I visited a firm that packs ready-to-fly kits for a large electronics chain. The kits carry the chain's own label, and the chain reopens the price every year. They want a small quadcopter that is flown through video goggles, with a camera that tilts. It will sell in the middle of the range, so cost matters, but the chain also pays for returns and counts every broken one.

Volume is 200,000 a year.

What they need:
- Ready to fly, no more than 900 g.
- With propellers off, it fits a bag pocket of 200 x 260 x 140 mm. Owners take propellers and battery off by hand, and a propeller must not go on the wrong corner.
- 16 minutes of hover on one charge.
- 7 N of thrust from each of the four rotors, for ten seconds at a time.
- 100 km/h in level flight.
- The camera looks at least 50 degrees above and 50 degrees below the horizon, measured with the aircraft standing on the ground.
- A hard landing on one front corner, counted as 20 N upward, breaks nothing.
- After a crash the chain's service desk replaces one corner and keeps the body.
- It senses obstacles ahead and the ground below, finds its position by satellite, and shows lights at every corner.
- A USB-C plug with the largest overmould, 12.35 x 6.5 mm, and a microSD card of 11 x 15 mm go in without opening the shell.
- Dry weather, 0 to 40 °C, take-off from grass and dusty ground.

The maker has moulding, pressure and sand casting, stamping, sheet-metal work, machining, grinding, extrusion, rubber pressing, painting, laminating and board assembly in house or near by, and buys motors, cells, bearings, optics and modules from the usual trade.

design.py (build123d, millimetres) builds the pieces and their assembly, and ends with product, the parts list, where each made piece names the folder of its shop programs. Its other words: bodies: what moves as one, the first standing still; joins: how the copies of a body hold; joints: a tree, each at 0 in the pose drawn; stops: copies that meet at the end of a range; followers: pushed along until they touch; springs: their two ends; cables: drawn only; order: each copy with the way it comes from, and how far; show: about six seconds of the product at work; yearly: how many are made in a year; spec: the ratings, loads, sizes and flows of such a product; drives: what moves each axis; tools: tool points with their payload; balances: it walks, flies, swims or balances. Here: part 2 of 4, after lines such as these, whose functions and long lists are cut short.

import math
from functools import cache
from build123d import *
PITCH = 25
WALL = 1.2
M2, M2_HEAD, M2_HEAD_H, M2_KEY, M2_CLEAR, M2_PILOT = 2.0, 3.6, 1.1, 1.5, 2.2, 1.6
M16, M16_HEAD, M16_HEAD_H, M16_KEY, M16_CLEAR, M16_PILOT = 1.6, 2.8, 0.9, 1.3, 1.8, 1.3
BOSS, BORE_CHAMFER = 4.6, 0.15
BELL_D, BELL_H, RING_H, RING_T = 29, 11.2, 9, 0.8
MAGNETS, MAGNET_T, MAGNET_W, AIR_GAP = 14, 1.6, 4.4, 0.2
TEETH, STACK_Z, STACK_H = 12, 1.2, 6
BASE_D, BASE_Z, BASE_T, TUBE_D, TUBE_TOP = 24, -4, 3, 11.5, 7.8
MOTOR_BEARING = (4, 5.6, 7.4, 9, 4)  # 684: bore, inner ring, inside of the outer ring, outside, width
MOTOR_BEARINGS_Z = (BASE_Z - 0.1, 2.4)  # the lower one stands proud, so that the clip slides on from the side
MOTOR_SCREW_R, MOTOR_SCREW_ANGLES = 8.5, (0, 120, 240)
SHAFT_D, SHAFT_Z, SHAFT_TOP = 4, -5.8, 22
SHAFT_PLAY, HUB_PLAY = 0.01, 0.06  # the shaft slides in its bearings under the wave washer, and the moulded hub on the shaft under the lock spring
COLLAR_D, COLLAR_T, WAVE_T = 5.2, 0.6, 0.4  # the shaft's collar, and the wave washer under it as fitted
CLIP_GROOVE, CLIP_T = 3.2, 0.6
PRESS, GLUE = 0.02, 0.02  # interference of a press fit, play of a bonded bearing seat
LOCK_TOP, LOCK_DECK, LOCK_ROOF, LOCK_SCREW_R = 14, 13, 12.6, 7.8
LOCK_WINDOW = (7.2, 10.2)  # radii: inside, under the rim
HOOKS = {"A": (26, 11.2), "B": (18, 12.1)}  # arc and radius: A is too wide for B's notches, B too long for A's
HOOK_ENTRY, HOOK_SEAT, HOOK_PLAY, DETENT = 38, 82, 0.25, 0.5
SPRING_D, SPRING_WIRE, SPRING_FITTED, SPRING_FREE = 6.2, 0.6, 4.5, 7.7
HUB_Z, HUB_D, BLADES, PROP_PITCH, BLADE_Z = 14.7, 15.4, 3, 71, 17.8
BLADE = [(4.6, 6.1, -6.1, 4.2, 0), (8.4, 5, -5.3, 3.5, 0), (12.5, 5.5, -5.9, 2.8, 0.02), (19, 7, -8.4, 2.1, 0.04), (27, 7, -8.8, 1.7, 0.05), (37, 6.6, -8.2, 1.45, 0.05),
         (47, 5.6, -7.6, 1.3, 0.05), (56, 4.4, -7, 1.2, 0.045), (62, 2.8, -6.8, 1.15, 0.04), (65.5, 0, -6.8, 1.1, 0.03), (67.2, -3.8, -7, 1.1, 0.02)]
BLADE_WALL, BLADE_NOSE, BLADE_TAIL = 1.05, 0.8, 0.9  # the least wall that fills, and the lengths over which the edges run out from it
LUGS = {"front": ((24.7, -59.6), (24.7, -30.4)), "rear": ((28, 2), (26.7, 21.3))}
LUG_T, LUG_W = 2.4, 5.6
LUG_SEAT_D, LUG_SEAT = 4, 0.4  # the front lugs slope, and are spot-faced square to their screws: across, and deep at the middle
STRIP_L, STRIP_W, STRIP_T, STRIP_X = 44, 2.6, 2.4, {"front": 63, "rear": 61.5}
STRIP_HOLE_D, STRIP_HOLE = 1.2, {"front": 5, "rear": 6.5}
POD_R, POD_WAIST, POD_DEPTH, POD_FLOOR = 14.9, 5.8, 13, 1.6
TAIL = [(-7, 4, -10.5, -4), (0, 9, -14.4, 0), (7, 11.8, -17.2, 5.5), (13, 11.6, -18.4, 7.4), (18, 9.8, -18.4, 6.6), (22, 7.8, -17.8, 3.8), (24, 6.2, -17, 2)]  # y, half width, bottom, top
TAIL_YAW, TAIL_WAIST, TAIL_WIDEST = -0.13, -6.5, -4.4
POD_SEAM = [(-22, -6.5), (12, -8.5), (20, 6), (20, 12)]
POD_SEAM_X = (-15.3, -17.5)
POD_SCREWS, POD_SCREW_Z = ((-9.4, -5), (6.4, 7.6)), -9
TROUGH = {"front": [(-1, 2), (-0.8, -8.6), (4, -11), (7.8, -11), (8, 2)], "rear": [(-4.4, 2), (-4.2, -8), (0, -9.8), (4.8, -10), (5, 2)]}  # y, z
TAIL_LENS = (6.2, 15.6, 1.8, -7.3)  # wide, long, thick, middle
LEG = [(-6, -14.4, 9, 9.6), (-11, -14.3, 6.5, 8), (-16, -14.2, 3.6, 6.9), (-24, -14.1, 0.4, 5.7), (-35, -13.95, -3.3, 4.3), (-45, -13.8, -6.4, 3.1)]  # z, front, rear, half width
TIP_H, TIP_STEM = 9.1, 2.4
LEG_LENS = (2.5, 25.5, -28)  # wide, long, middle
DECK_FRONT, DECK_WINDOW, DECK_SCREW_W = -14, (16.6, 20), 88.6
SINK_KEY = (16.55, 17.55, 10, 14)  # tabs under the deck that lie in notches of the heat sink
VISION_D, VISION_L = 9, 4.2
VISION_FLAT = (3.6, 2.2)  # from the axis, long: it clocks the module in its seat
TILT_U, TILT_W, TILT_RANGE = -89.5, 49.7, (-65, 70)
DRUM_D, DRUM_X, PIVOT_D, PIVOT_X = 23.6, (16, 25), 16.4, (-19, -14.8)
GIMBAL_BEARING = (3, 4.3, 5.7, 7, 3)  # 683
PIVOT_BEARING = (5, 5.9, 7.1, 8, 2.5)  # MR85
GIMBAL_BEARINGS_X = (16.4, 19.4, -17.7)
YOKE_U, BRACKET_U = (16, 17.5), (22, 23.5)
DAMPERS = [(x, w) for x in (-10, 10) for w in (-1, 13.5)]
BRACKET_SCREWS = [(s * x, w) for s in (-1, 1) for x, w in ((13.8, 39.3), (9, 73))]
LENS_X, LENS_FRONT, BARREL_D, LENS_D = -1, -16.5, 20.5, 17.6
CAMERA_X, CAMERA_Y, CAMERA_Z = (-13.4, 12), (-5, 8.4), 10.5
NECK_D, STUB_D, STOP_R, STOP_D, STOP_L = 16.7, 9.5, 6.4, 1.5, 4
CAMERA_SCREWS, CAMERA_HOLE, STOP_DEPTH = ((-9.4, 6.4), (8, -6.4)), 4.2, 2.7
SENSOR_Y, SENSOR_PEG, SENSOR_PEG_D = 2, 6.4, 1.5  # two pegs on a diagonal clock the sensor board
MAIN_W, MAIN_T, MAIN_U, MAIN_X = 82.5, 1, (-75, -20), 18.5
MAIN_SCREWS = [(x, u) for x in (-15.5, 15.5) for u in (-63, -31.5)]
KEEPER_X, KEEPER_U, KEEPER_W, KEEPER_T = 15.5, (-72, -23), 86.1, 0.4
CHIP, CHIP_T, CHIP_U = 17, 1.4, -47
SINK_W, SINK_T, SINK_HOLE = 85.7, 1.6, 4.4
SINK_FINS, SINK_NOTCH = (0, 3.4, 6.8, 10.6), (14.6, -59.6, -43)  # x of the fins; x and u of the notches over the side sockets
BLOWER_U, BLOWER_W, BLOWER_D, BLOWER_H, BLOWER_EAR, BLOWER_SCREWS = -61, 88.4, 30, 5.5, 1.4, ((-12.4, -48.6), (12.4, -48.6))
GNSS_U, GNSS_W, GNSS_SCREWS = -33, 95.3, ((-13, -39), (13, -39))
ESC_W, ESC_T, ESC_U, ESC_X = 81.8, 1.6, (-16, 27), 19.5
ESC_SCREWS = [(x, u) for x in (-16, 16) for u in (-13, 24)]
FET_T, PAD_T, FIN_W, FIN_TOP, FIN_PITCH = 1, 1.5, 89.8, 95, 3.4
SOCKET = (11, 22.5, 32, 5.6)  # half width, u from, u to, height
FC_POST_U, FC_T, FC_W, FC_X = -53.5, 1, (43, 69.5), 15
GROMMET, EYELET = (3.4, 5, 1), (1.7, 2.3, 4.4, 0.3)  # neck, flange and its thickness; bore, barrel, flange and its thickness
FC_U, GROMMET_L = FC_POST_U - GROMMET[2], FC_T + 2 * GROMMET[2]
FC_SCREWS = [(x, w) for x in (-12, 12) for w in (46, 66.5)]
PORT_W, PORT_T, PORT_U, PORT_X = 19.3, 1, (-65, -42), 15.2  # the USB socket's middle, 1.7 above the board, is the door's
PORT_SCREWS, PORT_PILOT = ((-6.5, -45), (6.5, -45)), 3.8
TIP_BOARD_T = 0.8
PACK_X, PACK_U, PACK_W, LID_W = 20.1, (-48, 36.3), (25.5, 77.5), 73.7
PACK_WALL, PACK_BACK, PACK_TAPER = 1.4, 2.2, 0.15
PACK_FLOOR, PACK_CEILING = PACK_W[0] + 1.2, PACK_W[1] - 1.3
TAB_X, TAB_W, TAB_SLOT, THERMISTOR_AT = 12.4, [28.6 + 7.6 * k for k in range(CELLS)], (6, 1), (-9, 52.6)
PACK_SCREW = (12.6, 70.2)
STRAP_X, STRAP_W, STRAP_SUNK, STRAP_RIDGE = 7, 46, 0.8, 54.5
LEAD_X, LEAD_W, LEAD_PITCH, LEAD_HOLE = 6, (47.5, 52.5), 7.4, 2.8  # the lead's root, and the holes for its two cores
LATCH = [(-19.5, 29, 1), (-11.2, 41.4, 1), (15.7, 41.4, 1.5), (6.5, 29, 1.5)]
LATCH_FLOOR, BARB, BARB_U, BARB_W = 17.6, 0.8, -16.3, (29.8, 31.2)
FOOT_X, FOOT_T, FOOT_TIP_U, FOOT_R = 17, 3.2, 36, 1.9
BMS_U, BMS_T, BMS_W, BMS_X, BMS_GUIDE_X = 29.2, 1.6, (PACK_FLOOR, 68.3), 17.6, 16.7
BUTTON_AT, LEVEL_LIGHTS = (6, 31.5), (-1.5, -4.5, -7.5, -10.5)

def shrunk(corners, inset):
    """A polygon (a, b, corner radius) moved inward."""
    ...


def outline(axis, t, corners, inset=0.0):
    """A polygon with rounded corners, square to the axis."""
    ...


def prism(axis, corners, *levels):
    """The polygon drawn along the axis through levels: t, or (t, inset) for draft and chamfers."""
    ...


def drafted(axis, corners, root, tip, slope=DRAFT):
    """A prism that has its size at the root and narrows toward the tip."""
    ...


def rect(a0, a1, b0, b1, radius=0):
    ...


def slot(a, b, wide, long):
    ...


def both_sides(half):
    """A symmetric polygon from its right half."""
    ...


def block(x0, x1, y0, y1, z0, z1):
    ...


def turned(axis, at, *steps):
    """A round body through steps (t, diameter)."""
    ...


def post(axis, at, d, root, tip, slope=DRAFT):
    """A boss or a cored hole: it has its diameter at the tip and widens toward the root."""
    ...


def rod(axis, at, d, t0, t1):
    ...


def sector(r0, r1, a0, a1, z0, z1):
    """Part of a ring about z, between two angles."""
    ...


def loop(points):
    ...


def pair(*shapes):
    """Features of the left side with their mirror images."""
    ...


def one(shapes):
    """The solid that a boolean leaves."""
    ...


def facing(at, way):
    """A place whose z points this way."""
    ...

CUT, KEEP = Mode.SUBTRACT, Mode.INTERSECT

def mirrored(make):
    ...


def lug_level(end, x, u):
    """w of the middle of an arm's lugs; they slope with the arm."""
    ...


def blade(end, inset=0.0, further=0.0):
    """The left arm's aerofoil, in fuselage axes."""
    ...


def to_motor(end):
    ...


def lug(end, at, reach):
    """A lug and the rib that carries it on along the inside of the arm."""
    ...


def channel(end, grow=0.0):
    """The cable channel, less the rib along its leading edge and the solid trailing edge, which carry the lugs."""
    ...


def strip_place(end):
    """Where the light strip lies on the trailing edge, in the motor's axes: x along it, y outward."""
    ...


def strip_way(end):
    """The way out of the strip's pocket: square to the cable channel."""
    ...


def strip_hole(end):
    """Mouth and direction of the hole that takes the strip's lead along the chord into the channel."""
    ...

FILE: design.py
def strip_pocket(end, grow=0.0):
    """The light strip's pocket, and the rebate that ends its lower lip in a land."""
    floors = [outline("y", -1.5, slot(0, 0, STRIP_L + 1.4, STRIP_W + 0.1), -grow), outline("y", -1.1, rect(-STRIP_L / 2, STRIP_L / 2, -STRIP_W, 0), -grow)]
    pocket, rebate = (Solid.extrude((strip_place(end) * Face(floor)).translate(strip_way(end) * -grow), strip_way(end) * long) for floor, long in zip(floors, (45, 44)))
    return one(pocket + rebate)


@cache
def tail():
    sections = []
    for y, half, bottom, top in TAIL:
        mid = min(TAIL_WAIST, (bottom + top) / 2 + 1)
        corners = [(half * 0.26, bottom), (half * 0.62, bottom + (mid - bottom) * 0.2), (half * 1.05, mid - 1), (half * 0.98, mid + (top - mid) * 0.45), (half * 0.78, top - 0.3), (half * 0.3, top)]
        corners = both_sides(corners)
        if 0 < y < 15:  # the inboard flank runs down into the arm
            corners[-2] = (-half * 1.14, bottom + (mid - bottom) * 0.25)
        sections.append(loop([Vector(a + TAIL_YAW * max(y, 0), y, b) for a, b in corners]))
    return Solid.make_loft(sections)


def bowl(inset=0.0):
    r, depth = POD_R - inset, POD_DEPTH - inset
    wall = Edge.make_bezier((r, 0, -POD_WAIST), (r, 0, -depth * 0.8), (r * 0.68, 0, -depth), (r * 0.35, 0, -depth))
    rest = Wire.make_polygon([(r * 0.35, 0, -depth), (0, 0, -depth), (0, 0, inset * 5), (r + (0.2 if inset else -0.1), 0, inset * 5), (r, 0, -POD_WAIST)], close=False)
    return Solid.revolve(Face(Wire([wall, *rest.edges()])), 360, Axis.Z).rotate(Axis.Z, 90)


@cache
def arm_skin(end):
    """Aerofoil, motor cup and tail as one body, in the motor's axes."""
    return one(one(bowl() + tail()) + to_motor(end) * blade(end))


def cover_zone(grow=0.0):
    """The share of the pod that belongs to the leg or the pod cover."""
    high, low = POD_SEAM_X
    side = prism("x", [*POD_SEAM, (40, 12), (40, -70), (-22, -70)], (-40, -grow), (40, -grow))
    return one(side & prism("y", [(high, 14), (high, -9.5), (low, -15), (low, -60), (30, -60), (30, 14)], (-30, -grow), (50, -grow)))


def motor_pocket(grow=0.0):
    return turned("z", (0, 0), (BASE_Z - grow, BASE_D + 0.3 + 2 * grow), (-0.5 - grow, BASE_D + 1.4 + 2 * grow), (-0.5 - grow, BELL_D + 1 + 2 * grow), (12, BELL_D + 1.5 + 2 * grow))


def motor_screws():
    return [(MOTOR_SCREW_R * math.cos(math.radians(a)), MOTOR_SCREW_R * math.sin(math.radians(a))) for a in MOTOR_SCREW_ANGLES]


def under_floor(grow=0.0):
    return post("z", (0, 0), 2 * POD_R - 3.4 + 2 * grow, -20, BASE_Z - POD_FLOOR + grow)


def lug_holes(end):
    """Start and direction of the holes through the left arm's lugs, in fuselage axes."""
    way = 1 if end == "front" else -1
    return [((x, u, lug_level(end, x, u) - way * LUG_T / 2), (0, 0, way)) for x, u in LUGS[end]]


def lug_seats(end):
    """Middles of the spot faces under the left arm's screw heads; the rear screws bear on the deck."""
    return [(x, u, w + LUG_SEAT) for (x, u, w), _ in lug_holes(end) if end == "front"]


@cache
def arm(end, drilled=True):
    place = to_motor(end)
    with BuildPart() as part:
        add(arm_skin(end))
        add([cover_zone(0.05), motor_pocket(), under_floor()], mode=CUT)
        add([place * channel(end), strip_pocket(end)], mode=CUT)
        add([place * lug(end, at, 8) for at in LUGS[end]])
        for at in POD_SCREWS:
            add(post("z", at, BOSS - 0.6, BASE_Z - 0.5, POD_SCREW_Z))
            add(post("z", at, M16_PILOT, POD_SCREW_Z - 1, BASE_Z - 0.9), mode=CUT)
        # Motor seat: three screws, room for the shaft's clip, and the leads' window
        add([rod("z", at, M2_CLEAR, BASE_Z - 3, BASE_Z + 1) for at in motor_screws()], mode=CUT)
        add([rod("z", (0, 0), MOTOR_BEARING[3] + 0.4, BASE_Z - 3, BASE_Z + 1), sector(7.5, 12.1, 146, 194, BASE_Z - 3, BASE_Z + 1)], mode=CUT)
        if drilled:
            add(facing(*strip_hole(end)) * rod("z", (0, 0), STRIP_HOLE_D, -4, STRIP_HOLE[end]), mode=CUT)
            add([place * rod("z", (x, u), M2_CLEAR, w - way, w + way * (LUG_T + 0.6)) for (x, u, w), (_, _, way) in lug_holes(end)], mode=CUT)
            for x, u, w in lug_seats(end):
                add(place * rod("z", (x, u), LUG_SEAT_D, w - LUG_T, w), mode=CUT)
    return one(part.part)


def make_front_left_arm():
    return arm("front")


def make_front_right_arm():
    return mirrored(make_front_left_arm)


def make_rear_left_arm():
    return arm("rear")


def make_rear_right_arm():
    return mirrored(make_rear_left_arm)


def leg_section(z, front, rear, half, inset=0.0):
    shape = [(0.42, 0), (1.04, 0.24), (1.02, 0.6), (0.42, 1.01)]
    corners = both_sides([(a * half, front - 0.04 * half + b * (rear - front + 0.04 * half)) for a, b in shape])
    return loop([Vector(a, b, z) for a, b, _ in shrunk(corners, inset)])


@cache
def leg_body(inset=0.0):
    rows = [(LEG[0][0] + inset, *LEG[0][1:]), *LEG[1:-1], (LEG[-1][0] + inset, *LEG[-1][1:])]
    return Solid.make_loft([leg_section(*row, inset) for row in rows])


TAIL_END = TAIL[-1][0]
TAIL_X = TAIL_YAW * TAIL_END
TIP_AT = (0, (LEG[-1][1] + LEG[-1][2]) / 2)


def tail_room(grow=0.0):
    plan = [(-6.4, 2, 1.5), (4.2, 2, 1.5), (3.4, 19.2, 1.5), (-7.6, 19.2, 1.5)]
    floor = prism("x", [(-5, -8.4), (12, -15.4), (30, -15.4), (30, 20), (-5, 20)], (-20, -grow), (20, -grow))
    return one(prism("z", plan, (14, -grow), (-17, 0.6 - grow)) & floor)


def flank_room(grow=0.0):
    """Cores out the tail's inboard flank."""
    return prism("z", [(-9, 6.4, 1), (-4, 6.4, 1), (-4, 17.2, 1), (-8.6, 17.2, 1), (-12.2, 13, 2), (-12.2, 9, 2)], (14, -grow), (-13 - grow, 0.4 - grow))


def tail_window(grow=0.0):
    wide, long, thick, z = TAIL_LENS
    seat = TAIL_END + 0.7 - thick
    lens = prism("y", slot(TAIL_X, z, wide + 0.1, long + 0.1), (seat - grow, -grow), (TAIL_END + 3, -0.05 - grow))
    board = prism("y", slot(TAIL_X, z, wide - 0.9, long - 1), (seat - 2.6 - grow, -grow), (seat + 0.5, -0.04 - grow))
    way = prism("y", slot(TAIL_X, z, wide - 2.6, long - 5), (18.4 - grow, -grow), (seat, -0.04 - grow))
    return [lens, board, way]


def lead_trough(end, grow=0.0):
    """The way from the pod into the arm's channel."""
    return prism("x", TROUGH[end], (-18, -grow), (-5, -grow))


def leg_window(grow=0.0):
    wide, long, z = LEG_LENS
    return prism("y", slot(0, z, wide + 0.06, long + 0.06), (-18, -0.05 - grow), (-12 + grow, -grow))


@cache
def pod_cover(end):
    with BuildPart() as part:
        add(arm_skin(end))
        if end == "front":
            add(leg_body())
        add(cover_zone(-0.05), mode=KEEP)
        add([bowl(1.8), tail_room(), flank_room(), lead_trough(end), *tail_window()], mode=CUT)
        if end == "front":
            add([leg_body(WALL), leg_window(), rod("z", TIP_AT, TIP_STEM, LEG[-1][0] - 1, LEG[-1][0] + 2)], mode=CUT)
            add(one(block(-TIP_BOARD_T / 2 - 1.1, -TIP_BOARD_T / 2, -3.4, 6, -40, -18) & leg_body(WALL / 2)))  # the board is glued to this rib
        for at in POD_SCREWS:
            add(one(post("z", at, BOSS + 0.2, -POD_DEPTH, POD_SCREW_Z) & bowl(0.3)))
            add(post("z", at, BOSS - 0.3, 0, POD_SCREW_Z), mode=CUT)
            add(turned("z", at, (0, M16_CLEAR), (POD_SCREW_Z - 1, M16_CLEAR), (POD_SCREW_Z - 1, M16_HEAD + 0.3), (-24, M16_HEAD + 0.6)), mode=CUT)
    return one(part.part)


def make_left_leg():
    return pod_cover("front")


def make_right_leg():
    return mirrored(make_left_leg)


def make_left_pod_cover():
    return pod_cover("rear")


def make_right_pod_cover():
    return mirrored(make_left_pod_cover)


def make_leg_tip():
    z, front, rear, half = LEG[-1]
    with BuildPart() as tip:
        rows = [(0, 0), (0.4, 0.35), (0.72, 0.72), (0.9, 1.2), (1, 2.1)]
        loft([Face(leg_section(z - TIP_H * down, front + less * 0.7, rear - less * 1.6, half - less)) for down, less in rows])
        add(turned("z", TIP_AT, (z - 1, TIP_STEM), (z + WALL, TIP_STEM), (z + WALL, TIP_STEM + 0.7), (z + WALL + 1.6, TIP_STEM - 0.6)))  # barbed stem
    return tip.part


def make_leg_lens():
    wide, long, _ = LEG_LENS
    with BuildPart() as lens:
        with BuildSketch():
            SlotOverall(long - 0.08, wide - 0.08, rotation=90)
        extrude(amount=WALL)
        chamfer(lens.edges().group_by(Axis.Z)[-1], 0.25)
    return lens.part


def make_tail_lens():
    wide, long, thick, _ = TAIL_LENS
    with BuildPart() as lens:
        with BuildSketch():
            SlotOverall(long, wide, rotation=90)
        extrude(amount=thick)
        fillet(lens.edges().group_by(Axis.Z)[-1], 0.7)
    return lens.part


def make_arm_lens():
    with BuildPart() as lens:
        with BuildSketch():
            SlotOverall(STRIP_L, STRIP_W)
        extrude(amount=STRIP_T - 0.5)
        fillet(lens.edges().group_by(Axis.Z)[-1], 0.9)
    return lens.part


# ---------------------------------------------------------------- rotor motor, lock and propeller
def make_motor_base(cast=False):
    """cast: with stock on the bore and the stator's seat, and without its tapped holes."""
    _, _, lip, bore, width = MOTOR_BEARING
    top, low, high = BASE_Z + BASE_T, MOTOR_BEARINGS_Z[0] + width, MOTOR_BEARINGS_Z[1]
    bore -= PRESS / 2
    with BuildPart() as base:
        add(turned("z", (0, 0), (BASE_Z, BASE_D - 0.3), (top, BASE_D)))
        if cast:
            add(turned("z", (0, 0), (top, TUBE_D + 1.9), (STACK_Z, TUBE_D + 1.7), (STACK_Z + 0.3, TUBE_D + 1.1), (TUBE_TOP, TUBE_D + 0.5)))
            add(turned("z", (0, 0), (BASE_Z - 1, lip + 0.9), (TUBE_TOP + 1, lip - 0.9)), mode=CUT)
        else:
            add(turned("z", (0, 0), (top, TUBE_D + 1.9), (STACK_Z, TUBE_D + 1.7), (STACK_Z, TUBE_D), (TUBE_TOP - 0.3, TUBE_D), (TUBE_TOP, TUBE_D - 0.6)))
            # The shoulder between the bearings takes the thrust up and the bell's weight down
            add(turned("z", (0, 0), (BASE_Z, bore + 0.6), (BASE_Z + 0.3, bore), (low, bore), (low, lip + 0.2), (high, lip + 0.2), (high, bore), (TUBE_TOP - 0.2, bore), (TUBE_TOP, bore + 0.4)), mode=CUT)
            with Locations(*motor_screws()):
                Hole(M2 / 2)
        # Windows for cooling air and the leads
        for a in MOTOR_SCREW_ANGLES:
            add(drafted("z", rect(7.4, 14, -4.4, 4.4, 1.2), BASE_Z - 0.01, top + 0.01, 0.06).rotate(Axis.Z, a + 60), mode=CUT)
    return base.part


def stator(bore, outside, height, teeth, coil):
    """A wound stator on z = 0: hub, teeth with their shoes, and a coil round each tooth."""
    r0, r1 = bore / 2, outside / 2
    width = math.pi * (r0 + 1.4) * 2 / teeth
    with BuildPart() as part:
        with BuildSketch():
            Circle(r1)
            Circle(r1 - 0.6, mode=CUT)
            with PolarLocations(r1, teeth, 180 / teeth):
                Rectangle(2, 1.1, mode=CUT)
            Circle(r0 + 1.1)
            with PolarLocations((r0 + r1) / 2, teeth):
                Rectangle(r1 - r0 - 0.6, width / 2)
            Circle(r0, mode=CUT)
        extrude(amount=height)
        winding = prism("x", rect(-width / 2 + 0.3, width / 2 - 0.3, -coil + 0.4, height + coil - 0.4, width / 2 - 0.5), r0 + 1.3, (r1 - 0.9, -0.4))
        with PolarLocations(0, teeth):
            add(winding)
    return part.part


def make_stator():
    return stator(TUBE_D + 0.04, BELL_D - 2 * (RING_T + MAGNET_T + AIR_GAP), STACK_H, TEETH, 1.4)


def magnet_ring(outside, wall, height, count, size, z):
    thick, wide, long = size
    with BuildPart() as ring:
        with BuildSketch():
            Circle(outside / 2)
            Circle(outside / 2 - wall, mode=CUT)
        extrude(amount=height)
        with BuildSketch(Plane.XY.offset(z)):
            with PolarLocations(outside / 2 - wall - thick / 2 + 0.05, count):
                Rectangle(thick + 0.1, wide)
        extrude(amount=long)
    return ring.part


def make_rotor_ring():
    return magnet_ring(BELL_D, RING_T, RING_H, MAGNETS, (MAGNET_T, MAGNET_W, STACK_H + 0.6), STACK_Z - 0.3)


COLLAR_Z = MOTOR_BEARINGS_Z[1] + MOTOR_BEARING[4] + WAVE_T
CAP_SPIGOT_D, CAP_SPIGOT_Z, CAP_FLOOR_Z, CAP_HUB_Z = BELL_D - 2 * RING_T - GLUE, RING_H - 1.3, RING_H + 0.1, COLLAR_Z + COLLAR_T


def lock_screws():
    return [(LOCK_SCREW_R * math.cos(math.radians(a)), LOCK_SCREW_R * math.sin(math.radians(a))) for a in (0, 120, 240)]

def make_bell_cap(cast=False):
    """Three spokes join the hub to the rim; the propeller's hooks dip into the windows between them. The finished bell is balanced with putty inside this rim."""
    spigot = CAP_SPIGOT_D + 0.7 * cast
    with BuildPart() as cap:
        add(turned("z", (0, 0), (CAP_SPIGOT_Z, spigot - 0.1 * cast), (RING_H, spigot), (RING_H, BELL_D), (BELL_H, BELL_D - 0.1)))
        add(turned("z", (0, 0), (CAP_SPIGOT_Z - 1, 25.3), (CAP_FLOOR_Z, 24.9)), mode=CUT)
        add(turned("z", (0, 0), (CAP_HUB_Z, MOTOR_BEARING[1] + 0.3), (TUBE_TOP + 0.3, MOTOR_BEARING[1] + 0.7), (CAP_FLOOR_Z + 0.1, 8)))
        for a in (0, 120, 240):
            add([sector(6.2, 12.4, a + 21, a + 99, CAP_SPIGOT_Z - 1, BELL_H + 1), sector(12, 16, a + 34, a + 86, BELL_H - 0.9, BELL_H + 1)], mode=CUT)
        if not cast:
            add(turned("z", (0, 0), (CAP_HUB_Z, SHAFT_D + 0.6), (CAP_HUB_Z + 0.3, SHAFT_D), (BELL_H, SHAFT_D)), mode=CUT)
            with Locations(*lock_screws()):
                Hole(M16 / 2)
    return cap.part


def shaft_steps():
    """The bell is pressed home on the collar; collar and clip groove set the squeeze of the wave washer."""
    groove, d, seat = MOTOR_BEARINGS_Z[0] - CLIP_T - 0.05, SHAFT_D - SHAFT_PLAY, SHAFT_D + PRESS
    return [(SHAFT_Z, d - 0.5), (SHAFT_Z + 0.25, d), (groove, d), (groove, CLIP_GROOVE), (MOTOR_BEARINGS_Z[0], CLIP_GROOVE), (MOTOR_BEARINGS_Z[0], d),
            (COLLAR_Z, d), (COLLAR_Z, COLLAR_D), (CAP_HUB_Z, COLLAR_D), (CAP_HUB_Z, seat), (BELL_H, seat), (BELL_H, d), (SHAFT_TOP - 0.5, d), (SHAFT_TOP, d - 1)]


def make_motor_shaft():
    with BuildPart() as shaft:
        with BuildSketch(Plane.XZ):
            Polygon((0, SHAFT_Z), *((d / 2, z) for z, d in shaft_steps()), (0, SHAFT_TOP), align=None)
        revolve(axis=Axis.Z)
    return shaft.part


def tube(inside, outside, length):
    with BuildPart() as part:
        with BuildSketch():
            Circle(outside / 2)
            Circle(inside / 2, mode=CUT)
        extrude(amount=length)
    return part.part


def inner_ring(size):
    return tube(size[0], size[1], size[4])


def outer_ring(size):
    with BuildPart() as ring:
        add(tube(size[2], size[3], size[4]))
        with Locations((0, 0, 0.3)):
            add(tube(size[1] + 0.1, size[2] + 0.2, size[4] - 0.6))  # balls and shields
    return ring.part


def make_shaft_clip():
    with BuildPart() as clip:
        with BuildSketch():
            Circle(3.5)
            Circle(CLIP_GROOVE / 2, mode=CUT)
            with Locations((3, 0)):
                Rectangle(6, 2.7, mode=CUT)
        extrude(amount=CLIP_T)
    return clip.part


def lock_plate(hand):
    """Bayonet plate, drawn for anticlockwise running: the hooks go down the notches and are turned clockwise into their seats."""
    (inner, rim), (arc, reach) = LOCK_WINDOW, HOOKS[hand]
    half, notch = arc / 2 + 1.5, reach + HOOK_PLAY
    with BuildPart() as plate:
        add(turned("z", (0, 0), (BELL_H, BELL_D + 0.2), (LOCK_TOP - 1, BELL_D + 0.1), (LOCK_TOP, BELL_D - 2.6)))
        add(turned("z", (0, 0), (LOCK_DECK, 2 * rim - 0.4), (LOCK_TOP + 1, 2 * rim - 0.2)), mode=CUT)
        for a in (0, 120, 240):
            entry, seat = a - HOOK_ENTRY, a - HOOK_SEAT
            add([sector(inner, rim, entry + half, seat - half + 1, 10, 15), sector(rim - 0.1, notch, entry + half, entry - half, 10, 15)], mode=CUT)
            add([sector(rim - 0.1, notch, entry, seat, 10, LOCK_ROOF - DETENT), sector(rim - 0.1, notch, seat + half - 1, seat - half + 1, 10, LOCK_ROOF)], mode=CUT)
        # The spring's end coil is bonded in a collar, so that it stays when the propeller is off
        add(turned("z", (0, 0), (LOCK_DECK - 0.1, SPRING_D + 2.2), (LOCK_DECK + 0.7, SPRING_D + 2.1)))
        add(rod("z", (0, 0), SPRING_D + 0.15, LOCK_DECK, LOCK_TOP), mode=CUT)
        Hole(SHAFT_D / 2 + 0.05)
        with Locations(*lock_screws()):
            Hole(M16_CLEAR / 2)
    return plate.part


def make_lock_plate_a():
    return lock_plate("A")


def make_lock_plate_b():
    with BuildPart() as plate:
        add(lock_plate("B").mirror(Plane.XZ))
    return plate.part


def make_lock_spring():
    return tube(SPRING_D - 2 * SPRING_WIRE, SPRING_D, SPRING_FITTED)


BLADE_TURN = -HOOK_SEAT + 60  # blades lie between the hooks
BLADE_FORM = ((0, 0, 0), (0.12, 1.3, 0.7), (0.35, 1.25, 1.75), (0.7, 0.6, 0.95), (1, 0, 0))  # steers a section: share of the chord, of the thickness and of the camber


def blade_line(row, side=0):
    """Steering points of a propeller blade's back (1), mean line (0) or face (-1), from the leading edge; the blade runs along x."""
    r, lead, trail, thick, camber = row
    slope, chord = min(PROP_PITCH / (2 * math.pi * r), 0.3 + r / 90), lead - trail
    wall = max(BLADE_WALL * math.hypot(1, slope), 0.42 * thick)
    rise = lambda s, t, c: ((0.5 - s) * chord) * slope + camber * chord * (c - 0.75) + side * (wall + (thick - wall) * t) / 2
    return [Vector(r, lead - s * chord, BLADE_Z + rise(s, t, c)) for s, t, c in BLADE_FORM]


def blade_section(row):
    """A cambered aerofoil with an elliptic nose and a tail that tapers to a small radius."""
    back, mean, face = (Edge.make_bezier(*blade_line(row, side)) for side in (1, 0, -1))
    fore, aft = min(BLADE_NOSE / mean.length, 0.2), 1 - min(BLADE_TAIL / mean.length, 0.25)
    back, face = (edge.trim(fore, aft) for edge in (back, face))
    lead, trail = (((mean @ end) * 4 - (mean @ start)) / 3 for end, start in ((0, fore), (1, aft)))
    brow, land = (back @ 0 - face @ 0) * 0.35, (back @ 1 - face @ 1) * 0.05
    return Wire([back, Edge.make_bezier(back @ 1, trail + land, trail - land, face @ 1), face, Edge.make_bezier(face @ 0, lead - brow, lead + brow, back @ 0)])


def propeller(hand):
    """The blades flare into a solid hub. Its coned bore is on the shaft before the hooks reach the plate."""
    (inner, rim), (arc, reach), seat, bore = LOCK_WINDOW, HOOKS[hand], LOCK_DECK + SPRING_FITTED, SHAFT_D - SHAFT_PLAY + HUB_PLAY
    with BuildPart() as part:
        add(turned("z", (0, 0), (HUB_Z, HUB_D - 0.14), (BLADE_Z, HUB_D), (SHAFT_TOP - 0.6, HUB_D - 0.2), (SHAFT_TOP, HUB_D - 1.2)))
        with PolarLocations(0, BLADES, BLADE_TURN):
            add(Solid.make_loft([blade_section(row) for row in BLADE]))
        add(turned("z", (0, 0), (HUB_Z, SPRING_D + 2), (HUB_Z + 0.8, SPRING_D + 0.5), (seat, SPRING_D + 0.4), (seat, bore + 1), (seat + 0.6, bore + 0.1), (seat + 1.7, bore), (SHAFT_TOP, bore)), mode=CUT)
        hook = [(inner + 0.5, LOCK_ROOF - 1.6), (reach, LOCK_ROOF - 1.6), (reach, LOCK_ROOF), (rim - 0.4, LOCK_ROOF), (rim - 0.5, HUB_Z + 0.6), (inner, HUB_Z + 4.5), (inner, HUB_Z + 0.2), (inner + 0.4, HUB_Z)]
        for a in (0, 120, 240):
            revolve(Face(outline("y", 0, hook)).rotate(Axis.Z, a - HOOK_SEAT - arc / 2), Axis.Z, arc)
    return part.part


def make_propeller_a():
    return propeller("A")


def make_propeller_b():
    with BuildPart() as part:
        add(propeller("B").mirror(Plane.XZ))
    return part.part


# ---------------------------------------------------------------- gimbal
TILT_TUBE_D, TILT_TUBE_END, TILT_STACK_X, TILT_ROTOR_X = 9.6, GIMBAL_BEARINGS_X[1] + GIMBAL_BEARING[4], 18.6, (18.4, 23.8)
DRUM_WALL, DRUM_FLOOR, LEAD_SLOT, LEAD_ANGLE = 1.2, 17.3, 3.2, -52
NECK_X, STUB_X = DRUM_X[0] - 0.6, PIVOT_X[1] + 0.6  # the camera's two end faces
SHAFT_PEG, PIVOT_PEG, TILT_COLLAR_T = 2.5, 4.5, 0.3


def stop_slot():
    """The arc in the drum's floor in which the camera's stop pin runs; its ends are the hard stops."""
    reach = math.degrees(math.asin(STOP_D / 2 / STOP_R))
    arc = sector(STOP_R - 1, STOP_R + 1, PITCH - TILT_RANGE[1] - reach, PITCH - TILT_RANGE[0] + reach, DRUM_X[0] - 1, DRUM_FLOOR + 0.5)
    return Plane.YZ * arc


def lead_slot():
    """The tilt motor's flat cable is laid into this slot as the stator goes in; the cap closes it."""
    return drafted("x", rect(DRUM_D / 2 - 2.4, DRUM_D / 2 + 1, -LEAD_SLOT / 2 - 0.15, LEAD_SLOT / 2 + 0.15), DRUM_X[1] + 0.1, DRUM_FLOOR + 0.05, 0.02).rotate(Axis.X, LEAD_ANGLE)


def yoke_seats():
    """Mouth, shoulder and diameter of the two bearing seats, and the bore of each shoulder."""
    return [(TILT_TUBE_END, GIMBAL_BEARINGS_X[0], GIMBAL_BEARING[3] + GLUE, GIMBAL_BEARING[2] + 0.2),
            (GIMBAL_BEARINGS_X[2], GIMBAL_BEARINGS_X[2] + PIVOT_BEARING[4], PIVOT_BEARING[3] + GLUE, PIVOT_BEARING[2] + 0.1)]


def yoke_gap(grow=0.0):
    """The camera's room between the yoke's arms."""
    return prism("y", rect(PIVOT_X[1] + 0.35, DRUM_X[0] - 0.35, -30, 30), (YOKE_U[0] + grow, -grow), (-40, -0.62 - grow))


def make_yoke(cast=False):
    """Both bearing seats are entered from outside and end at a shoulder, so that the two shafts' collars locate the camera both ways."""
    u0, u1 = YOKE_U
    with BuildPart() as yoke:
        # Back plate and the two arms
        add(prism("y", both_sides([(DRUM_X[0] + 1.5, -6.5, 1), (DRUM_X[0] + 1.5, 7, 1), (14.6, 10, 1), (14.6, 15, 1), (11.6, 18.4, 1)]), u0, u1))
        add(prism("z", [(DRUM_X[0] - 0.4, 5), (DRUM_X[0] + 2.4, 5), (DRUM_X[0] + 2.4, u1), (DRUM_X[0] - 0.4, u1)], -6.5, 7))
        add(prism("z", [(PIVOT_X[1] + 0.4, 3), (PIVOT_X[1] - 2.7, 3), (PIVOT_X[1] - 2.7, u1), (PIVOT_X[1] + 0.4, u1)], -6.5, 6.5))
        # Motor drum with its bearing tube, and the pivot housing
        add(turned("x", (0, 0), (DRUM_X[0] - 0.4, DRUM_D), (DRUM_X[1], DRUM_D - 0.24)))
        add(turned("x", (0, 0), (DRUM_FLOOR, DRUM_D - 2 * DRUM_WALL - 0.5), (DRUM_X[1] + 0.01, DRUM_D - 2 * DRUM_WALL)), mode=CUT)
        add(turned("x", (0, 0), (DRUM_FLOOR - 0.1, TILT_TUBE_D + 1.1), (TILT_STACK_X, TILT_TUBE_D + 1), (TILT_STACK_X, TILT_TUBE_D), (TILT_TUBE_END - 0.3, TILT_TUBE_D - 0.1), (TILT_TUBE_END, TILT_TUBE_D - 0.6)))
        add(turned("x", (0, 0), (PIVOT_X[1] + 0.4, PIVOT_D), (PIVOT_X[0], PIVOT_D - 0.15)))
        add(yoke_gap(), mode=CUT)
        add(turned("x", (0, 0), (GIMBAL_BEARINGS_X[2], PIVOT_D - 2.8), (PIVOT_X[0] - 0.01, PIVOT_D - 2.6)), mode=CUT)
        for mouth, shoulder, bore, lip in yoke_seats():
            out = math.copysign(1, mouth)
            add(turned("x", (0, 0), (shoulder - out * 1.5, lip - 0.1), (shoulder, lip), (mouth, lip + 0.06 * abs(mouth - shoulder))), mode=CUT)
            if not cast:
                add(turned("x", (0, 0), (shoulder, bore), (mouth - out * 0.3, bore), (mouth, bore + 0.6)), mode=CUT)
        add(stop_slot(), mode=CUT)
        # Ways for the camera's coaxial bundle and the motor's leads
        add([block(PIVOT_X[0] - 1, GIMBAL_BEARINGS_X[2], 5, 9, -1.3, 1.3), block(DRUM_X[1] - 1.6, DRUM_X[1] + 1, 9, 13, -1.3, 1.3)], mode=CUT)
        add(lead_slot(), mode=CUT)
        with BuildSketch(Plane.XZ.offset(-u1)):
            with Locations(*DAMPERS):
                Circle(DAMPER[0] / 2)
        extrude(amount=u1 - u0, mode=CUT)
    return one(yoke.part)


def make_drum_cap():
    x = DRUM_X[1]
    with BuildPart() as cap:
        add(turned("x", (0, 0), (x, DRUM_D - 0.2), (x + 0.6, DRUM_D - 0.3), (x + 2.2, DRUM_D - 5.4)))
        add(turned("x", (0, 0), (x - 0.8, DRUM_D - 2 * DRUM_WALL - 0.24), (x + 0.1, DRUM_D - 2 * DRUM_WALL - 0.2)))
        add([turned("x", (0, 0), (x - 1, DRUM_D - 4.94), (x, DRUM_D - 5.04), (x + 0.8, DRUM_D - 7.4)), turned("x", (0, 0), (x + 1.95, 14), (x + 2.3, 14.7))], mode=CUT)
        add(block(x - 1, x, 8, 13, -1.3, 1.3), mode=CUT)
    return cap.part


def make_pivot_cap():
    x = PIVOT_X[0]
    with BuildPart() as cap:
        add(turned("x", (0, 0), (x, PIVOT_D - 0.15), (x - 0.7, PIVOT_D - 0.25), (x - 1.6, PIVOT_D - 2.4)))
        add(turned("x", (0, 0), (x + 0.8, PIVOT_D - 2.9), (x - 0.1, PIVOT_D - 2.78)))
        add([turned("x", (0, 0), (x + 1, PIVOT_D - 4.9), (x - 0.6, PIVOT_D - 5.1)), block(x + 1, x - 0.6, 4, 9, -1.3, 1.3)], mode=CUT)
    return cap.part


def make_tilt_stator():
    return stator(TILT_TUBE_D + 0.04, 17, 2, 9, 1.1)


def make_tilt_rotor():
    length = TILT_ROTOR_X[1] - TILT_ROTOR_X[0]
    with BuildPart() as rotor:
        add(magnet_ring(20, 0.5, length, 12, (0.8, 3.6, 2.6), 0))
        with Locations((0, 0, length - 0.8)):
            add(tube(GIMBAL_BEARING[0] - PRESS, 19.4, 0.8))
        with Locations((0, 0, TILT_TUBE_END + TILT_COLLAR_T - TILT_ROTOR_X[0])):
            add(tube(GIMBAL_BEARING[0] - PRESS, GIMBAL_BEARING[1], 1))
    return rotor.part


def tilt_shaft_steps():
    """Its peg is pressed into the camera up to the shoulder; the rotor is pressed on up to the collar."""
    (d, collar, *_), x0, x1, seat = GIMBAL_BEARING, CAMERA_X[1] - 1.6, TILT_ROTOR_X[1], TILT_TUBE_END + TILT_COLLAR_T
    return [(x0, SHAFT_PEG - 0.6), (x0 + 0.3, SHAFT_PEG + PRESS), (NECK_X, SHAFT_PEG + PRESS), (NECK_X, d - GLUE), (TILT_TUBE_END, d - GLUE), (TILT_TUBE_END, collar - 0.1),
            (seat, collar - 0.1), (seat, d), (x1 - 0.2, d), (x1, d - 0.4)]


def make_tilt_shaft():
    with BuildPart() as shaft:
        add(turned("z", (0, 0), *tilt_shaft_steps()))
    return shaft.part


def make_stop_pin():
    with BuildPart() as pin:
        add(tube(STOP_D - 0.6, STOP_D, STOP_L))
        chamfer(pin.edges().filter_by(GeomType.CIRCLE).group_by(SortBy.RADIUS)[-1], 0.12)
        add(block(-0.09, 0.09, 0, STOP_D, 0, STOP_L), mode=CUT)
    return pin.part


PIVOT_BORE, PIVOT_HEAD_X = 3.5, GIMBAL_BEARINGS_X[2] - 0.5  # the bore and its sleeve pass the camera lead's 2.8 x 0.8 plug end on
PIVOT_SLEEVE = (3.2, PIVOT_BORE + 0.1, 6.4)  # inside, outside, length


def pivot_steps():
    """Its peg is pressed into the camera up to the shoulder; its head bears on the inner ring."""
    (d, head, *_), x0, x1 = PIVOT_BEARING, GIMBAL_BEARINGS_X[2], CAMERA_X[0] + 1.4
    return [(PIVOT_HEAD_X, head - 0.3), (PIVOT_HEAD_X + 0.2, head + 0.1), (x0, head + 0.1), (x0, d - GLUE), (STUB_X, d - GLUE), (STUB_X, PIVOT_PEG + PRESS), (x1 - 0.2, PIVOT_PEG + PRESS), (x1, PIVOT_PEG - 0.25)]


def make_pivot():
    x0, x1 = pivot_steps()[0][0], pivot_steps()[-1][0]
    with BuildPart() as pivot:
        add(turned("z", (0, 0), *pivot_steps()))
        add(turned("z", (0, 0), (x0, PIVOT_BORE + 2 * BORE_CHAMFER), (x0 + BORE_CHAMFER, PIVOT_BORE), (x1 - BORE_CHAMFER, PIVOT_BORE), (x1, PIVOT_BORE + 2 * BORE_CHAMFER)), mode=CUT)
    return pivot.part


def camera_room(grow=0.0):
    (x0, x1), (y0, y1) = CAMERA_X, CAMERA_Y
    return prism("y", rect(x0 + 1.4, x1 - 2, -CAMERA_Z + 1.3, CAMERA_Z - 1.3, 3.2), (y1 + 0.01, -grow), (y0 + 1.4 - grow, 0.45 - grow))


def make_camera_case(cast=False):
    (x0, x1), (y0, y1), at = CAMERA_X, CAMERA_Y, (LENS_X, 0)
    with BuildPart() as case:
        add(prism("y", rect(x0, x1, -CAMERA_Z, CAMERA_Z, 4.4), (y0, 0.9), (y0 + 0.8, 0.15), (0, 0), (y1, 0.2)))
        add(turned("y", at, (LENS_FRONT, BARREL_D - 1), (LENS_FRONT + 0.6, BARREL_D - 0.1), (-1, BARREL_D + 0.3)))
        add([turned("x", (0, 0), (LENS_X + 5, NECK_D), (DRUM_X[0] - 2.2, NECK_D), (DRUM_X[0] - 2.2, NECK_D + 0.8), (NECK_X, NECK_D + 0.8)),
             rod("x", (0, 0), STUB_D + 1.2, LENS_X - 5, STUB_X), turned("x", (y0 / 2, 0), (LENS_X - 5, STUB_D), (x0 + 1, STUB_D), (x0 + 0.3, STUB_D - 1.4))])
        add(camera_room(), mode=CUT)
        for x, z in CAMERA_SCREWS:
            out_x, out_z = math.copysign(1, x), math.copysign(1, z)
            add(drafted("y", rect(x - 2.7 + 0.5 * out_x, x + 2.7 + 0.5 * out_x, z - 2.7 + 0.5 * out_z, z + 2.7 + 0.5 * out_z, 2.4), y0 + 1, y1, 0.015))
        for s in (1, -1):  # seats and pegs of the sensor board
            x, z = LENS_X + s * SENSOR_PEG, s * SENSOR_PEG
            add(drafted("y", rect(x - 1.6, x + 1.6, *sorted((z - s * 1.6, s * (CAMERA_Z - 0.6))), 1.4), y0 + 1, SENSOR_Y, 0.025))
            add(turned("y", (x, z), (SENSOR_Y - 0.1, SENSOR_PEG_D), (SENSOR_Y + 1, SENSOR_PEG_D - 0.04), (SENSOR_Y + 1.3, SENSOR_PEG_D - 0.5)))
        add(turned("y", at, (LENS_FRONT - 1, LENS_D + 0.4), (LENS_FRONT + 5, LENS_D + 0.15), (LENS_FRONT + 5, 15.2), (y0 + 3, 14.4)), mode=CUT)
        with Locations(Plane.XZ.offset(-LENS_FRONT)), Locations(at), PolarLocations(BARREL_D / 2, 4, 45):  # notches of the lens hood
            Box(4, 5, 1.2, mode=CUT)
        if not cast:
            add([turned("x", (0, 0), (face, d + 0.3), (face - math.copysign(0.15, face), d), (face / 2, d)) for face, d in ((NECK_X, SHAFT_PEG), (STUB_X, PIVOT_PEG))], mode=CUT)
            add(rod("x", (STOP_R, 0), STOP_D, NECK_X - STOP_DEPTH, 20), mode=CUT)
            add([rod("y", at, M16, y1 - CAMERA_HOLE, y1 + 1) for at in CAMERA_SCREWS], mode=CUT)
    return one(case.part)


def make_camera_back(cast=False):
    (x0, x1), y = CAMERA_X, CAMERA_Y[1]
    with BuildPart() as back:
        add(prism("y", rect(x0, x1, -CAMERA_Z, CAMERA_Z, 4.4), (y, 0.2), (y + 0.7, 0.25), (y + 1.4, 0.9)))
        if not cast:
            add([rod("y", at, M16_CLEAR, y - 1, y + 2) for at in CAMERA_SCREWS], mode=CUT)
    return back.part


def make_camera_lens():
    with BuildPart() as lens:
        add(turned("y", (0, 0), (LENS_FRONT + 0.8, LENS_D), (LENS_FRONT + 5, LENS_D), (LENS_FRONT + 5, 14), (-2, 14), (-2, 11), (SENSOR_Y, 11)))
        add(rod("y", (0, 0), 14.2, LENS_FRONT, LENS_FRONT + 1.6), mode=CUT)
    return lens.part


def make_lens_glass():
    with BuildPart() as glass:
        with BuildSketch():
            with BuildLine():
                Polyline((0, LENS_FRONT - 0.1), (0, LENS_FRONT + 1.6), (7.08, LENS_FRONT + 1.6), (7.08, LENS_FRONT + 1.1))
                TangentArc((0, LENS_FRONT - 0.1), (7.08, LENS_FRONT + 1.1), tangent=(1, 0))
            make_face()
        revolve(axis=Axis.Y)
    return glass.part


def make_sensor_board():
    with BuildPart() as board:
        add(prism("y", [(-8, -8), (5, -8), (8, -2.6), (8, 8), (-5, 8), (-8, 2.6)], SENSOR_Y, SENSOR_Y + 1))
        add([rod("y", (s * SENSOR_PEG, s * SENSOR_PEG), SENSOR_PEG_D + 0.03, 0, 5) for s in (1, -1)], mode=CUT)
        add([block(-4, 4, 3, 4.1, -1, 5), block(-5, 1, 3, 4.4, -5, -3)])  # inertial sensor, coaxial socket
    return board.part


DAMPER = (3, 4.4, 6, 0.8)  # neck, head, barrel, head thickness


def make_damper():
    neck, head, barrel, thick = DAMPER
    (a, b), (c, d) = YOKE_U, BRACKET_U
    with BuildPart() as damper:
        add(turned("z", (0, 0), (a - thick, head - 0.8), (a, head), (a, neck), (b, neck), (b, barrel - 1), ((b + c) / 2, barrel), (c, barrel - 1), (c, neck), (d, neck), (d, head), (d + thick, head - 0.8)))
        add(rod("z", (0, 0), 1.4, a - 1, d + 1), mode=CUT)
    return damper.part


def make_gimbal_bracket():
    u0, u1 = (TILT_U + u for u in BRACKET_U)
    with BuildPart() as bracket:
        add(prism("y", both_sides([(17.2, 33, 2), (17.2, 63, 1), (15.2, 65.4, 1), (15.2, 72.4, 1), (11.6, 76.2, 1)]), (u0, 0.03), u1))
        add(prism("y", rect(-9.6, 2.6, 37, 44, 0.8), u0 - 0.6, u0 + 0.1))  # pad over the cable way
        for x, w in BRACKET_SCREWS:
            if w < TILT_W:  # the lower screws lie in collars
                add(turned("y", (x, w), (u0 + 0.1, 5.8), (u0 - 1, 5.4), (u0 - 1, M16_HEAD + 0.7), (u0, M16_HEAD + 0.3), (u0, M16_CLEAR)))
        with BuildSketch(Plane.XZ.offset(-u1)):
            with Locations(*((x, TILT_W + w) for x, w in DAMPERS)):
                Circle(DAMPER[0] / 2)
            with Locations(*BRACKET_SCREWS):
                Circle(M16_CLEAR / 2)
            with Locations((0, TILT_W + 6)):
                RectangleRounded(24, 7, 2)
        extrude(amount=u1 - u0, mode=CUT)
    return bracket.part


# ---------------------------------------------------------------- boards, sensors and cooling
def circuit_board(corners, thickness, holes=(), hole=M16_CLEAR):
    with BuildPart() as board:
        extrude(Face(outline("z", 0, corners)), thickness, dir=(0, 0, 1))
        if holes:
            with Locations(*holes):
                Hole(hole / 2)
    return board.part


BOARDS = {  # outline, thickness, screw holes, and their size if it is not the screw's
    "main": (both_sides([(12.6, MAIN_U[0], 1), (12.6, MAIN_U[0] + 6.4, 1), (MAIN_X, MAIN_U[0] + 6.4, 1), (MAIN_X, MAIN_U[1] - 6.4, 1), (12.6, MAIN_U[1] - 6.4, 1), (12.6, MAIN_U[1], 1)]), MAIN_T, MAIN_SCREWS),
    "esc": (rect(-ESC_X, ESC_X, *ESC_U, 2), ESC_T, ESC_SCREWS),
    "flight": (rect(-FC_X, FC_X, *FC_W, 2), FC_T, FC_SCREWS, GROMMET[0]),
    "port": (both_sides([(PORT_X - 2.6, PORT_U[0], 1), (PORT_X, PORT_U[0] + 0.6, 0.4), (PORT_X, -47.3, 0.4), (11, -47.3, 0.5), (11, PORT_U[1], 1)]), PORT_T, PORT_SCREWS),
    "pack": (rect(-BMS_X, BMS_X, *BMS_W, 0.8), BMS_T, ()),
    "tail": (rect(-2.55, 2.55, -7.1, 7.1, 2.5), TIP_BOARD_T, ()),
    "leg": ([(-11.6, -10, 1), (3.85, -10, 1), (-6.55, -39.5, 1), (-11.6, -39.5, 1)], TIP_BOARD_T, ()),
}


def make_board(name):
    return circuit_board(*BOARDS[name])


def make_battery_board():
    with BuildPart() as board:
        add(make_board("pack"))
        with BuildSketch():
            with Locations(*((s * TAB_X, w) for s in (1, -1) for w in TAB_W)):
                SlotOverall(*TAB_SLOT)
            with Locations((0, sum(LEAD_W) / 2)), GridLocations(LEAD_PITCH, 0, 2, 1):
                Circle(LEAD_HOLE / 2)
        extrude(amount=BMS_T, mode=CUT)
    return board.part


def plate(wide, long, thick, radius=0.5):
    with BuildPart() as part:
        with BuildSketch():
            RectangleRounded(wide, long, radius)
        extrude(amount=thick)
    return part.part


def fin(path, root, top, thick=1.5, taper=0.22, bend=3.6):
    """A drafted fin along straight runs and round bends."""
    points = [Vector(*p) for p in path]
    runs = [(b - a).normalized() for a, b in zip(points, points[1:])]
    across = [Vector(-a.Y - b.Y, a.X + b.X) * (thick / 2 / (1 + a.dot(b))) for a, b in zip([runs[0], *runs], [*runs, runs[-1]])]
    turns = [0, *(math.copysign(1, a.cross(b).Z) for a, b in zip(runs, runs[1:])), 0]
    left, right = ([(p.X + s * n.X, p.Y + s * n.Y, turn and bend - s * turn * thick / 2) for p, n, turn in zip(points, across, turns)] for s in (1, -1))
    return prism("z", left + right[::-1], root - 0.1, (top, taper))


def make_main_sink(cast=False):
    """The blower sits low on the front half and blows straight through the fins; the two outer fins and the satellite module close their duct."""
    top, outlet = SINK_W + SINK_T, BLOWER_U + BLOWER_D / 2
    u0, u1 = MAIN_U[0] + 7, MAIN_U[1] - 7.5
    x, notch_from, notch_to = SINK_NOTCH
    with BuildPart() as sink:
        plan = [(MAIN_X, u0, 3), (MAIN_X, notch_from, 1), (x, notch_from, 1), (x, notch_to, 1), (MAIN_X, notch_to, 1), (MAIN_X, u1, 3)]
        add(prism("z", both_sides(plan), SINK_W, (top, 0.06)))
        half = CHIP / 2 - 0.5  # the pedestal lies on the processor with a film of thermal paste
        add(prism("z", rect(-half, half, CHIP_U - half, CHIP_U + half, 1.5), (MAIN_W + MAIN_T + CHIP_T, 0.1), SINK_W + 0.1))
        for x in sorted({s * x for x in SINK_FINS for s in (1, -1)}):
            add(fin([(x, outlet + 0.2), (x, u1 - 0.5)], top, GNSS_W - (0.2 if abs(x) == SINK_FINS[-1] else 2.2)))
        add(fin([(-BLOWER_SCREWS[1][0], outlet - 2.4), (BLOWER_SCREWS[1][0], outlet - 2.4)], top, BLOWER_W - 0.05, taper=0.06))  # no air gets back under the blower
        for at in MAIN_SCREWS:
            add(post("z", at, 4.4, SINK_W + 0.1, MAIN_W + MAIN_T, 0.04))
        for at, height in [*((at, BLOWER_W) for at in BLOWER_SCREWS), *((at, GNSS_W) for at in GNSS_SCREWS)]:
            add(post("z", at, 3.8, top - 0.1, height, 0.035))
        if not cast:
            add([rod("z", at, M16_CLEAR, MAIN_W, top + 1) for at in MAIN_SCREWS], mode=CUT)
            add([*(rod("z", at, M16, SINK_W - 1, BLOWER_W + 1) for at in BLOWER_SCREWS), *(rod("z", at, M16, GNSS_W - SINK_HOLE, GNSS_W + 1) for at in GNSS_SCREWS)], mode=CUT)
    return sink.part


def make_rear_sink():
    half, rear = DECK_WINDOW
    foot = ESC_W + ESC_T + FET_T + PAD_T
    with BuildPart() as sink:
        add(prism("z", rect(-half - 1.2, half + 1.2, DECK_FRONT + 0.4, rear + 1.6, 3), (FIN_W - 1.6, 0), (FIN_W, 0.06)))
        add(pair(prism("z", rect(SINK_KEY[0], 25, *SINK_KEY[2:], 0.4), (FIN_W - 1.7, -0.16), (FIN_W + 0.1, -0.22))), mode=CUT)
        add(prism("z", rect(-13, 13, -10.5, 19.5, 2), (foot, 0.2), FIN_W - 1.5))
        # Straight fins, and on each side three that turn the air outward
        front, back = DECK_FRONT + 1, rear - 0.9
        lanes = [(k + 0.5) * FIN_PITCH for k in range(5)]
        fins = [[(lanes[0], front), (lanes[0], back)], [(lanes[4], front), (lanes[4], 0.2)]]
        for k, x in enumerate(lanes[1:4]):
            bend = 7.4 - 3.2 * k
            fins.append([(x, front), (x, bend), (half - 1.4, bend + (half - 1.4 - x) * 0.62)])
            fins.append([(x, 11.6 + 2.1 * k), (x, back - 0.5 * (k == 2))])
        add(pair(*(fin(path, FIN_W, FIN_TOP) for path in fins)))
    return sink.part


def make_blower():
    r = BLOWER_D / 2
    with BuildPart() as blower:
        add(prism("z", both_sides([(r, -r + 1, 11), (r, r, 2)]), 0, BLOWER_H))
        add(rod("z", (0, -1), 23, 0.6, BLOWER_H + 1), mode=CUT)
        add(block(-10, 10, 3, r + 1, 0.6, BLOWER_H - 0.6), mode=CUT)  # outlet
        add(rod("z", (0, -1), 14.5, 0.5, BLOWER_H - 0.5))
        with Locations((0, -1, 2.6)), PolarLocations(9, 23):
            Box(4.6, 0.45, 4.2, rotation=(0, 0, 35))
        for x, u in BLOWER_SCREWS:
            add(turned("z", (x, u - BLOWER_U), (-1, M16_CLEAR), (BLOWER_EAR, M16_CLEAR), (BLOWER_EAR, 3.6), (BLOWER_H + 1, 3.6)), mode=CUT)
    return one(blower.part)


def make_satellite_module():
    with BuildPart() as module:
        add(circuit_board(both_sides([(15.6, -12, 1), (15.6, -2, 2), (11.5, 11, 2)]), 1, [(x, u - GNSS_U) for x, u in GNSS_SCREWS]))
        with Locations((0, 0, 1)):
            add(plate(18, 18, 4, 2.5))  # ceramic patch
        with Locations((0, 0, -2)):
            add(plate(14, 14, 2))  # receiver and compass under their shield
    return module.part


KEEPER = (2 * KEEPER_X + 5.4, 5)


def make_keeper():
    with BuildPart() as keeper:
        add(plate(*KEEPER, KEEPER_T, 1))
        with GridLocations(2 * KEEPER_X, 0, 2, 1):
            Hole(M16_CLEAR / 2)
    return keeper.part


def make_fan_screen():
    with BuildPart() as screen:
        add(plate(*KEEPER, 1, 1))
        with GridLocations(3.2, 0, 8, 1):
            add(drafted("z", rect(-0.65, 0.65, 0.6, 2.4), 0.9, 7, 0.015))
        with GridLocations(2 * KEEPER_X, 0, 2, 1):
            Hole(M16_CLEAR / 2)
    return screen.part


def make_grommet():
    neck, flange, thick = GROMMET
    with BuildPart() as grommet:
        add(turned("z", (0, 0), (0, flange), (thick, flange), (thick, neck), (GROMMET_L - thick, neck), (GROMMET_L - thick, flange), (GROMMET_L, flange)))
        Hole(EYELET[1] / 2)
    return grommet.part


def make_eyelet():
    """It takes the screw's clamping, so that the grommet stays soft."""
    bore, barrel, flange, thick = EYELET
    with BuildPart() as eyelet:
        add(turned("z", (0, 0), (0, barrel), (GROMMET_L, barrel), (GROMMET_L, flange), (GROMMET_L + thick, flange)))
        Hole(bore / 2)
    return eyelet.part


def make_vision_camera():
    with BuildPart() as camera:
        add(turned("z", (0, 0), (0, VISION_D), (VISION_L, VISION_D)))
        add(turned("z", (0, 0), (VISION_L - 0.9, 3.2), (VISION_L + 0.01, VISION_D - 0.8)), mode=CUT)
        add(turned("z", (0, 0), (VISION_L - 1, 3), (VISION_L - 0.6, 2.8), (VISION_L - 0.45, 1.2)))
        add(block(-VISION_D, VISION_D, -VISION_D, -VISION_FLAT[0], 0, VISION_FLAT[1]), mode=CUT)
    return camera.part

def make_range_sensor():
    with BuildPart() as sensor:
        add(plate(11, 5, WALL, 2.4))
        with Locations((0, 0, WALL)):
            add(plate(14, 7, 2.2))
    return sensor.part


def make_landing_light():
    with BuildPart() as lamp:
        add(turned("z", (0, 0), (0, 5), (-WALL, 5), (-WALL, 7), (-WALL - 1.8, 7)))
    return lamp.part


def make_battery_socket():
    half, u0, u1, high = SOCKET
    with BuildPart() as socket:
        add(block(-half, half, u0, u1, 0, high))
        add(block(-half + 0.9, half - 0.9, u0 + 2, u1 + 1, 0.9, high - 0.9), mode=CUT)
        add(block(3, 4, u0 + 1, u1, 0.5, 1.8))  # key
    return socket.part


# ---------------------------------------------------------------- battery
def pack_outline():
    return rect(-PACK_X, PACK_X, *PACK_U, 2.6)


def pack_room(grow=0.0):
    corners = rect(-PACK_X + PACK_WALL, PACK_X - PACK_WALL, PACK_U[0] + PACK_WALL, PACK_U[1] - PACK_BACK, 1.4)
    room = prism("z", corners, (LID_W + 0.01, -0.1 - grow), (PACK_FLOOR - grow, 0.35 - grow))
    pad = prism("z", rect(LATCH_FLOOR - 1.1, 25, LATCH[0][0] - 1.4, LATCH[2][0] + 1.4), (PACK_W[0], grow - 0.15), (LATCH[1][1] + 1.4, grow))
    return one(room.cut(*pair(pad)))


def foot_tip_w():
    """The feet's tips stand on the floor."""
    return (FOOT_R + FOOT_TIP_U * math.sin(math.radians(PITCH))) / math.cos(math.radians(PITCH))


def foot_pegs():
    return [(s * FOOT_X, u) for s in (-1, 1) for u in (26, 31.5)]


def strap_recess(grow=0.0):
    return prism("y", rect(-STRAP_X - 0.6, STRAP_X + 0.6, STRAP_W - 0.6, 85, 2.6), (PACK_U[1] - STRAP_SUNK - grow, -grow), (PACK_U[1] + 1, -grow - 0.03))


def lead_notch(grow=0.0):
    """Open to the rim, so that cells, board and lead go in ready wired; the lead's strap closes it."""
    return prism("y", [(-LEAD_X - 0.05, LEAD_W[0] - 0.05, 1.4), (LEAD_X + 0.05, LEAD_W[0] - 0.05, 1.4), (LEAD_X + 0.3, LID_W + 1), (-LEAD_X - 0.3, LID_W + 1)], (PACK_U[1] - PACK_BACK - 1, -grow), (PACK_U[1] + 1, -grow - 0.04))


def make_battery_case():
    u = PACK_U[1]
    with BuildPart() as case:
        add(prism("z", pack_outline(), (PACK_W[0], 1.1), (PACK_W[0] + 1, PACK_TAPER), (LID_W, 0)))
        add([pack_room(), strap_recess()], mode=CUT)
        add(pair(prism("x", LATCH, (LATCH_FLOOR, -0.2), (PACK_X + 1, -0.25))), mode=CUT)
        add(pair(prism("x", [(-33, 29, 1.2), (-33, 67.6, 2), (3, 67.6, 1.2)], PACK_X - 0.22, PACK_X + 1), prism("x", rect(4, 20, 65.5, 71.5, 1), PACK_X - 0.14, PACK_X + 1)), mode=CUT)
        x, w = PACK_SCREW
        add(pair(turned("y", (x, w), (u - 4, M16_CLEAR), (u - 0.9, M16_CLEAR), (u - 0.9, M16_HEAD + 0.3), (u + 1, M16_HEAD + 0.3))), mode=CUT)
        add(lead_notch(), mode=CUT)
        for u0 in (BMS_U - 1.25, BMS_U + BMS_T + 0.05):  # the board slides down between these ribs
            add(pair(drafted("z", rect(BMS_GUIDE_X, PACK_X - 0.8, u0, u0 + 1.2), PACK_FLOOR - 0.1, PACK_FLOOR + 16)))
        # The button and the four level lights
        with BuildSketch(Plane.XZ.offset(-u - 1)):
            with Locations(BUTTON_AT):
                RectangleRounded(8.3, 3.5, 1.6)
            with Locations(*((x, BUTTON_AT[1]) for x in LEVEL_LIGHTS)):
                Circle(0.6)
        extrude(amount=PACK_BACK + 1.6, mode=CUT)
        add([rod("z", at, 2, PACK_W[0] - 1, PACK_W[0] + 1.3) for at in foot_pegs()], mode=CUT)
    return case.part


def make_battery_lid():
    top, (x, w) = PACK_W[1], PACK_SCREW
    face = PACK_U[1] - PACK_BACK
    with BuildPart() as lid:
        add(prism("z", pack_outline(), LID_W, (top - 1.2, 0.05), (top, 1.1)))
        add(prism("z", pack_outline(), (LID_W - 1.5, PACK_WALL + 0.05), (LID_W + 0.1, PACK_WALL)) & block(-30, 30, PACK_U[0] + 4, PACK_U[1] - 10, 60, 80))  # locating lips
        add(prism("z", pack_outline(), (LID_W - 2, PACK_WALL + 1.1), (PACK_CEILING, PACK_WALL + 1.2)), mode=CUT)
        add(pair(prism("z", rect(x - 2.2, x + 2.2, face - 4, face), top - 1, (w - 1.8, 0.08))))
        add([*pair(post("y", (x, w), M16_PILOT, face + 1, face - 5)), strap_recess()], mode=CUT)
    return lid.part


LATCH_T, LATCH_ROOT = 1, 2.4
